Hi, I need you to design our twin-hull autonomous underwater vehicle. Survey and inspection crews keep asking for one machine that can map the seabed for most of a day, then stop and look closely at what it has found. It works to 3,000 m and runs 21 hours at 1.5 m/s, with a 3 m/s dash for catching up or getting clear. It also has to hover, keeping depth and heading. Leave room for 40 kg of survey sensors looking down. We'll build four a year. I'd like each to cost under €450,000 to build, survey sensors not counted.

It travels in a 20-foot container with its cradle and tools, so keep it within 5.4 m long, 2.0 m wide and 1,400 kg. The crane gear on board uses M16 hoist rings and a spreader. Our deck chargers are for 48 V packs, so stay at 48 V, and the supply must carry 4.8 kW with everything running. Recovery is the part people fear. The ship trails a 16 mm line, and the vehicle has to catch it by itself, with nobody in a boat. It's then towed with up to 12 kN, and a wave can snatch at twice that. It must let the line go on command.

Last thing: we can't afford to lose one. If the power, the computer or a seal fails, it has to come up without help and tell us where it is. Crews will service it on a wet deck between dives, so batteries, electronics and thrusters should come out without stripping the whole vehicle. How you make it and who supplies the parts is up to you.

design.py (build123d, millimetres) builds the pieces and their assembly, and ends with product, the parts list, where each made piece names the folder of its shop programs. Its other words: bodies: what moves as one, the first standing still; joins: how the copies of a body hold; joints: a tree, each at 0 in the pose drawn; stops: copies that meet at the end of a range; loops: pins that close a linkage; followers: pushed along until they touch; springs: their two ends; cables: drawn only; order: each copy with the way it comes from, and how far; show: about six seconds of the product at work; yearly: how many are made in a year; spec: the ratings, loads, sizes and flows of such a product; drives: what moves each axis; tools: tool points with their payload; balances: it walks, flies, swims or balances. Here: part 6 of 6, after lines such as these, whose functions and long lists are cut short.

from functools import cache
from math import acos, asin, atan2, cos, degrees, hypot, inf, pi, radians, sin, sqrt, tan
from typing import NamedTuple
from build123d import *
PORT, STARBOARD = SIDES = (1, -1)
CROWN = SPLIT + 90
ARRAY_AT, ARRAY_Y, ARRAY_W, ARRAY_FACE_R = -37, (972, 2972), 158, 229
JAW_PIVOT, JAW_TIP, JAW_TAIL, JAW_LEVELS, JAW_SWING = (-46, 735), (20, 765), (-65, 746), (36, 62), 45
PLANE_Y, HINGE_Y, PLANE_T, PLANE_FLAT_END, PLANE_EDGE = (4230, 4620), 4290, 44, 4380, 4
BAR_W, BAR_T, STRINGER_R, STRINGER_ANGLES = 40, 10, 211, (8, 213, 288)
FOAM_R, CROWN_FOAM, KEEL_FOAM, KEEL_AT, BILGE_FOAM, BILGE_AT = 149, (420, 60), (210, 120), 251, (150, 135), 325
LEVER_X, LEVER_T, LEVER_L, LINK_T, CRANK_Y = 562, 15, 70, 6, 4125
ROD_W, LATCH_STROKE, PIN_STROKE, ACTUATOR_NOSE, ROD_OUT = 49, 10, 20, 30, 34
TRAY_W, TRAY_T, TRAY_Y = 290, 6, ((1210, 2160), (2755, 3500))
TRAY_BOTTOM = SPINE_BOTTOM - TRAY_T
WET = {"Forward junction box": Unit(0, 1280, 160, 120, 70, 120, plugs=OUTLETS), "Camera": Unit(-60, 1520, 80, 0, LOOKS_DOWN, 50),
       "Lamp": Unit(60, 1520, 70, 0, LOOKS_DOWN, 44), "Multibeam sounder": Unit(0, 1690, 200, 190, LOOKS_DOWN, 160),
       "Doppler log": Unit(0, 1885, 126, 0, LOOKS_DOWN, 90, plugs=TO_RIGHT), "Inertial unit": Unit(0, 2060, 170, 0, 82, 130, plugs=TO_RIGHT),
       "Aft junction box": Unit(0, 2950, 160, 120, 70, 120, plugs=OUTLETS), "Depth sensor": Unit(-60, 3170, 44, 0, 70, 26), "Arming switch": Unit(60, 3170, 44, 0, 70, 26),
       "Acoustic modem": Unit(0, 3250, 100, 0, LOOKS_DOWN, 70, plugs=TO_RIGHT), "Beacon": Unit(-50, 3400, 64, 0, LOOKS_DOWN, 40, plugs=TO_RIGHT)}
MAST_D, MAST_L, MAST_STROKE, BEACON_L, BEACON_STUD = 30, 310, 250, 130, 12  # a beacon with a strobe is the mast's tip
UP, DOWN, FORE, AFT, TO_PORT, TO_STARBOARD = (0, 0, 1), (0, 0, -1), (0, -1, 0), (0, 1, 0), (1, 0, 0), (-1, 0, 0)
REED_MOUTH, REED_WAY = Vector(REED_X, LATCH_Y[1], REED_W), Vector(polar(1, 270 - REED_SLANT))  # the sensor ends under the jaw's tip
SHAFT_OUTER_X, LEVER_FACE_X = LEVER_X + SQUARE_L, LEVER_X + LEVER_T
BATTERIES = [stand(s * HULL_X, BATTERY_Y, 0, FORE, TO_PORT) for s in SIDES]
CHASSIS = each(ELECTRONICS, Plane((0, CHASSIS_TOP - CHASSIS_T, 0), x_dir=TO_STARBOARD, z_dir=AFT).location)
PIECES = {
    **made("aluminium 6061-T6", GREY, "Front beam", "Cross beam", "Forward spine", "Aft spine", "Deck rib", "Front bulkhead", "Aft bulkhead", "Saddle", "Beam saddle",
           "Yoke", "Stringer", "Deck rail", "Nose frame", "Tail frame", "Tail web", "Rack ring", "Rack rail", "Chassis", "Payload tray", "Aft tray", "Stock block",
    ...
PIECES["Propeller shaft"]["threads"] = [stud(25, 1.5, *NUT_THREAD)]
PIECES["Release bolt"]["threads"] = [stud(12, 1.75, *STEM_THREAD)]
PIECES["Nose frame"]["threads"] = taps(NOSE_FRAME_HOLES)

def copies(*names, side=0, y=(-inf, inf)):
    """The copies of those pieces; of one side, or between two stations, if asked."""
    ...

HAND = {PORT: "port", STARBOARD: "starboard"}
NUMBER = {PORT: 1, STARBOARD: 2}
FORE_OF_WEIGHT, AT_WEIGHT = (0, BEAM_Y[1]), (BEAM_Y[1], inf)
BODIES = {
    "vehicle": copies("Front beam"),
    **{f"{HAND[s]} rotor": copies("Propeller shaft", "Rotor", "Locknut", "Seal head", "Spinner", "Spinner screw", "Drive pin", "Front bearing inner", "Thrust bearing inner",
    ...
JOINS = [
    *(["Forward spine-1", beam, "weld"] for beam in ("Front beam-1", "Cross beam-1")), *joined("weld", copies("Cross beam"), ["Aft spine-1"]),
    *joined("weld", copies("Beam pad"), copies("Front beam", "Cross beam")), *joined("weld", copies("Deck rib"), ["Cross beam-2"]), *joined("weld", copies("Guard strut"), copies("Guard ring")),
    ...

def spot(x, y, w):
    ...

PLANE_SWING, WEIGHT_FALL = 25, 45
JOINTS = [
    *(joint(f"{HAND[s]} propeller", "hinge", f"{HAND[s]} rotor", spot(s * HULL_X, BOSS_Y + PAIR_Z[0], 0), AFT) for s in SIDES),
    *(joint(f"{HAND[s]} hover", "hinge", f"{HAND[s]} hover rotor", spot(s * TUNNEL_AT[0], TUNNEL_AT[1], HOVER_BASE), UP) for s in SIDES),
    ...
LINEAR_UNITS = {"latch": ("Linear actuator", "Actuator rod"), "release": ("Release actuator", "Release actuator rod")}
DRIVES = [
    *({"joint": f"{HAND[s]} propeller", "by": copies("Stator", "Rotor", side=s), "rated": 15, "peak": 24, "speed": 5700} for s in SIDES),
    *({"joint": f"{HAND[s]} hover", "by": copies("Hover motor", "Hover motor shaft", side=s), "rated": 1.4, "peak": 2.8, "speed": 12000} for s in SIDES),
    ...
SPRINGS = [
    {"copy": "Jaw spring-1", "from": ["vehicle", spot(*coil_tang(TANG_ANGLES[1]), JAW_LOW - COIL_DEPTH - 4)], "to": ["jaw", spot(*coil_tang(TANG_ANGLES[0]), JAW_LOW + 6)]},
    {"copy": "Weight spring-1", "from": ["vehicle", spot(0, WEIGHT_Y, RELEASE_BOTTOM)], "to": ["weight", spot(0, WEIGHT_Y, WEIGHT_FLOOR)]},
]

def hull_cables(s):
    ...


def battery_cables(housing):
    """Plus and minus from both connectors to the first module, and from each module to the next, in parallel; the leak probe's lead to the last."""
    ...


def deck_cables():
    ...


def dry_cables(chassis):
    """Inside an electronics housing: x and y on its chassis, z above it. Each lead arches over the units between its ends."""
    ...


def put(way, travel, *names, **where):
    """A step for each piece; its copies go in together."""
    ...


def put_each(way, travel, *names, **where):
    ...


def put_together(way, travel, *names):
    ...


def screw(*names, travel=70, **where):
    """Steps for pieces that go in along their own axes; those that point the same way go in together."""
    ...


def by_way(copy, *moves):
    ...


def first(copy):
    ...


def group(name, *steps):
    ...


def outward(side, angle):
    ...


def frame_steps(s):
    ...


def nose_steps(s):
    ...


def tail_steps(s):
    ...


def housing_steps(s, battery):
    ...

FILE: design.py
def skin_steps(s):
    hand, at = HAND[s], {"side": s}
    upper, lower = (f"{hand.title()} {half} skin-1" for half in ("upper", "lower"))
    return [*put(UP, 200, "Yoke", **at), *screw("Yoke bolt", **at), *put(outward(s, BILGE_AT), 150, "Bilge foam", **at), *put(outward(s, STRINGER_ANGLES[0] + 90), 250, "Flank foam", **at),
            *group(f"{hand} array", first(*copies("Array rail", **at)), put(outward(s, ARRAY_AT), 60, "Array end block", "Flank array", **at), screw("Array block screw", **at)),
            *put(outward(s, ARRAY_AT), 100, f"@{hand} array"), *screw("Array bolt", **at),
            *group(f"{hand} top", first(upper), put(outward(s, CROWN + 180), 300, "Crown foam", "Short crown foam", "Aft crown foam", "Bow foam", **at)), *put(outward(s, CROWN), 400, f"@{hand} top"),
            *group(f"{hand} bottom", first(lower), put(outward(s, CROWN), 300, "Keel foam", "Short keel foam", **at)), *put(outward(s, CROWN + 180), 400, f"@{hand} bottom"),
            *screw("Skin screw", "Skin sliding screw", **at)]


def tunnel_steps(s):
    k, at = NUMBER[s], {"side": s}
    return [*group(f"{HAND[s]} hover motor", first(f"Motor collar-{k}"), put_together(UP, 100, f"Hover motor-{k}", f"Hover motor shaft-{k}"), screw("Hover motor screw", **at),
                   put(DOWN, 50, "Hover propeller", "Hover washer", **at), screw("Hover propeller screw", **at)),
            *group(f"{HAND[s]} tunnel", first(f"Tunnel-{k}"), put(UP, 180, f"@{HAND[s]} hover motor"), screw("Collar screw", "Tunnel grommet", **at))]


def on_both(steps, *args):
    return [step for s in SIDES for step in steps(s, *args)]


ORDER = [
    *first("Front beam-1"), *put(AFT, 100, "Forward spine-1", "Cross beam-1", "Aft spine-1", "Cross beam-2", "Deck rib"), *put(FORE, 50, "Beam pad"), *screw("Beam grommet"),
    *put(TO_PORT, 450, "Latch backing", "Trim backing"), *screw("Backing screw", "Trim stud"), *on_both(frame_steps), *on_both(nose_steps),
    *(step for s in SIDES for step in group(f"{HAND[s]} wing", first(f"{HAND[s].title()} swept edge-1"), put(DOWN, 100, f"{HAND[s].title()} cheek-1"), screw("Cheek screw", "Probe", side=s),
                                               screw("Probe screw", side=s))),
    *put(FORE, 900, "@port wing", "@starboard wing"), *screw("Wing bolt", "Wing root bolt", travel=110),
    *group("jaw", first("Jaw-1"), put(DOWN, 30, "Jaw bush", "Jaw magnet")),
    *group("latch", first("Latch body-1"), put(UP, 70, "Jaw pivot", "Latch dowel", "Jaw spring", "@jaw", "Latch cap"), screw("Latch cap screw", "Latch centre screw"), put(tuple(round(-c, 5) for c in REED_WAY), 220, "Jaw sensor")),
    *put(FORE, 400, "@latch"), *screw("Latch bolt", travel=110),
    *(step for (name, unit), rod in zip(LINEAR_UNITS.items(), ("Push rod", "Release pin")) for step in group(f"{name} actuator", [{"put": copies(*unit)}], put(FORE, 20, rod))),
    *put(AFT, 300, "@latch actuator"), *put(DOWN, 150, "Release block"), *screw("Compression limiter"), *screw("Release block screw"),
    *group("weight", first("Drop weight-1"), put(UP, 80, "Release bolt", "Weight spring"), screw("Corroding nut")), *put(DOWN, 120, "@weight"),
    *by_way("@release actuator", (0, 160, 0), (0, 0, -200)),
    *on_both(tail_steps), *on_both(housing_steps, True), *on_both(housing_steps, False),
    *group("forward tray", first("Payload tray-1"), put(DOWN, 100, *WET, y=FORE_OF_WEIGHT), screw("Tray unit screw", y=FORE_OF_WEIGHT)),
    *group("aft tray", first("Aft tray-1"), put(DOWN, 100, *WET, "Shore socket", y=AT_WEIGHT), put(UP, 100, "Modem transducer"), screw("Tray unit screw", y=AT_WEIGHT)),
    *put(DOWN, 250, "@forward tray", "@aft tray"), *screw("Tray bolt"), *put(UP, 100, "Spine foam"), *on_both(skin_steps), *on_both(tunnel_steps),
    *group("belly", first("Belly cover-1"), put(UP, 160, "@port tunnel", "@starboard tunnel", "Canister", "Forward deck foam", "Middle deck foam", "Aft deck foam", "Centre foam"), screw("Tunnel screw")),
    *put(DOWN, 400, "@belly"), *screw("Belly screw", "Belly sliding screw"), *put(UP, 200, "Port deck panel", "Starboard deck panel", "Centre strip"),
    *screw("Panel screw", "Panel sliding screw", "Strip screw", "Lifting plug"), *put(AFT, 200, "Deck tail foam"),
    *put_each(AFT, 130, "Aft trim weight"), *put(AFT, 100, "Aft trim washer", "Aft trim nut"),
    *by_way("Deck tail-1", (0, 400, 0), (0, 0, 400)), *screw("Deck tail screw"), *put(UP, 300, "Stern plane"), *screw("Plane screw"),
]

product = {
    "name": "Twin-hull autonomous underwater vehicle", "yearly": 4, "balances": True,
    "pieces": PIECES, "bodies": BODIES, "joins": JOINS, "joints": JOINTS, "drives": DRIVES, "springs": SPRINGS,
    "loops": [{"between": ["link", "plane"], "at": spot(LEVER_FACE_X, HINGE_Y, LEVER_L), "axis": TO_PORT}],
    "followers": [{"joint": "jaw", "between": ["Jaw-1", "Push rod-1"], "toward": -1}],
    "stops": [{"joint": "jaw", "at": 0, "between": ["Jaw-1", "Latch body-1"]}],
    # The payload is an estimate for the sensors on this tray
    "tools": [{"on": "Payload tray-1", "at": spot(0, sum(TRAY_Y[0]) / 2, TRAY_BOTTOM), "payload_kg": 40}],
    # Rails, the same in each hull; both float, and neither is tied to the frame:
    #   48 V, 80 A fuse: four battery modules in parallel -> battery link (14) -> contactor -> thruster drive (37 A, 60 A peak), hover drive (9 A, 18 A peak)
    #     and, to port, the plane actuator (3 A, 5 A peak)
    #   24 V, 12 A fuse: converter, ahead of the contactor -> fan, the emergency battery's charger, and the stop-mode board -> fused outputs (7, 3 and 1 A)
    #   Safe 24 V, on the board only: the converter or the emergency battery, each through a 5 A diode -> the processor, behind its own diode and capacitor;
    #     2 A fuse -> the release's bridge; 3 A fuse -> stop loop -> contactor's coil and, on 1.5 A each, the bridges of latch and mast
    #   The processor measures the emergency battery and holds its switch. It lets go once the vehicle sleeps on deck, or at 20 V after the weight is gone
    #   Charging, 55 V 30 A: shore socket in the belly -> cable of 10 -> the modules' protection boards, which it also wakes and puts to sleep
    # Main motor, with its Hall sensors: thruster drive -> port 0 -> cable of 12 through the outboard ducts -> elbow plug -> stator
    # Hover motor, with its Hall sensors: hover drive -> port 225 -> cable of 7 through the tunnel's wall
    # Port 45 -> cable of 8, with CAN from the computer: plane actuator, with its own drive and encoder (port hull); forward sonar, on 24 V from the board (starboard)
    # Flank array: computer -> port 315. The two hulls are linked through their ports 135
    # Forward junction box (port hull, port 180): camera, lamp, multibeam, Doppler log, inertial unit, probe, jaw sensor, main switch, mast, latch actuator,
    #   the release's second motor
    # Aft junction box (starboard hull, port 180): depth sensor, modem and its transducer, beacon, arming switch, the release's first motor
    # Latch, mast and release: each has a reversing bridge on the board, limited to 1.1 A, and stops on its own end switches. The computer's heartbeat is a serial
    #   message, which carries their commands; so the pin can be tried, and put back through the weight's bolt, on deck
    # Stop: each pole of the main switch lies in one board's stop loop, the starboard one through the link cable. The loops feed both contactors' coils, the latch
    #   and the mast's motor, so the switch cuts them all. A leak in any housing, or a lost heartbeat, drops the contactors too
    # Release: the pin stays in without current, and the stop doesn't draw it. The arming switch, with a pole for each board, arms both at 3 m of depth. From then on
    #   either draws the pin, by its own motor and battery, on a leak, a lost heartbeat, silence from the other hull, a flat battery or 3,150 m; the corroding nut
    #   needs no power. At the surface the port board raises the mast. All four beacons and the transponder run on their own batteries
    # The leads for Hall sensors, CAN and the batteries' leak probes lie inside the cables drawn, and cable ties aren't drawn
    "cables": [*on_both(hull_cables), *deck_cables(), *(lead for chassis in CHASSIS for lead in dry_cables(chassis)), *(lead for housing in BATTERIES for lead in battery_cables(housing))],
    "order": ORDER,
    "show": [{"move": {"port propeller": -1440, "starboard propeller": 1440, "plane crank": 20}, "seconds": 1.6},
             {"move": {"port propeller": -2880, "starboard propeller": 2160, "plane crank": -20}, "seconds": 1.6},
             {"move": {"port hover": -1800, "starboard hover": -1800, "plane crank": 0, "latch": LATCH_STROKE, "mast": MAST_STROKE}, "seconds": 1.4},
             {"move": {"port hover": -2880, "starboard hover": -2880, "latch": 0}, "seconds": 0.8},
             {"move": {"release": PIN_STROKE}, "seconds": 0.4}, {"move": {"drop": WEIGHT_FALL}, "seconds": 0.5}],
    "spec": {"size": [4830, 1736, 456], "grams": 1200000, "volts": 48, "watts": 4800, "ip": 68, "run_hours": 21,
             "loads": [{"on": "Jaw-1", "newtons": 12000, "way": FORE, "at": spot(0, JAW_TIP[1], ROD_W)}, {"on": "Port propeller-1", "newtons": 475, "way": FORE},
                       {"on": "Stern plane-1", "newtons": 1000, "way": UP, "at": spot(0, HINGE_Y + 85, 0)}]},
}
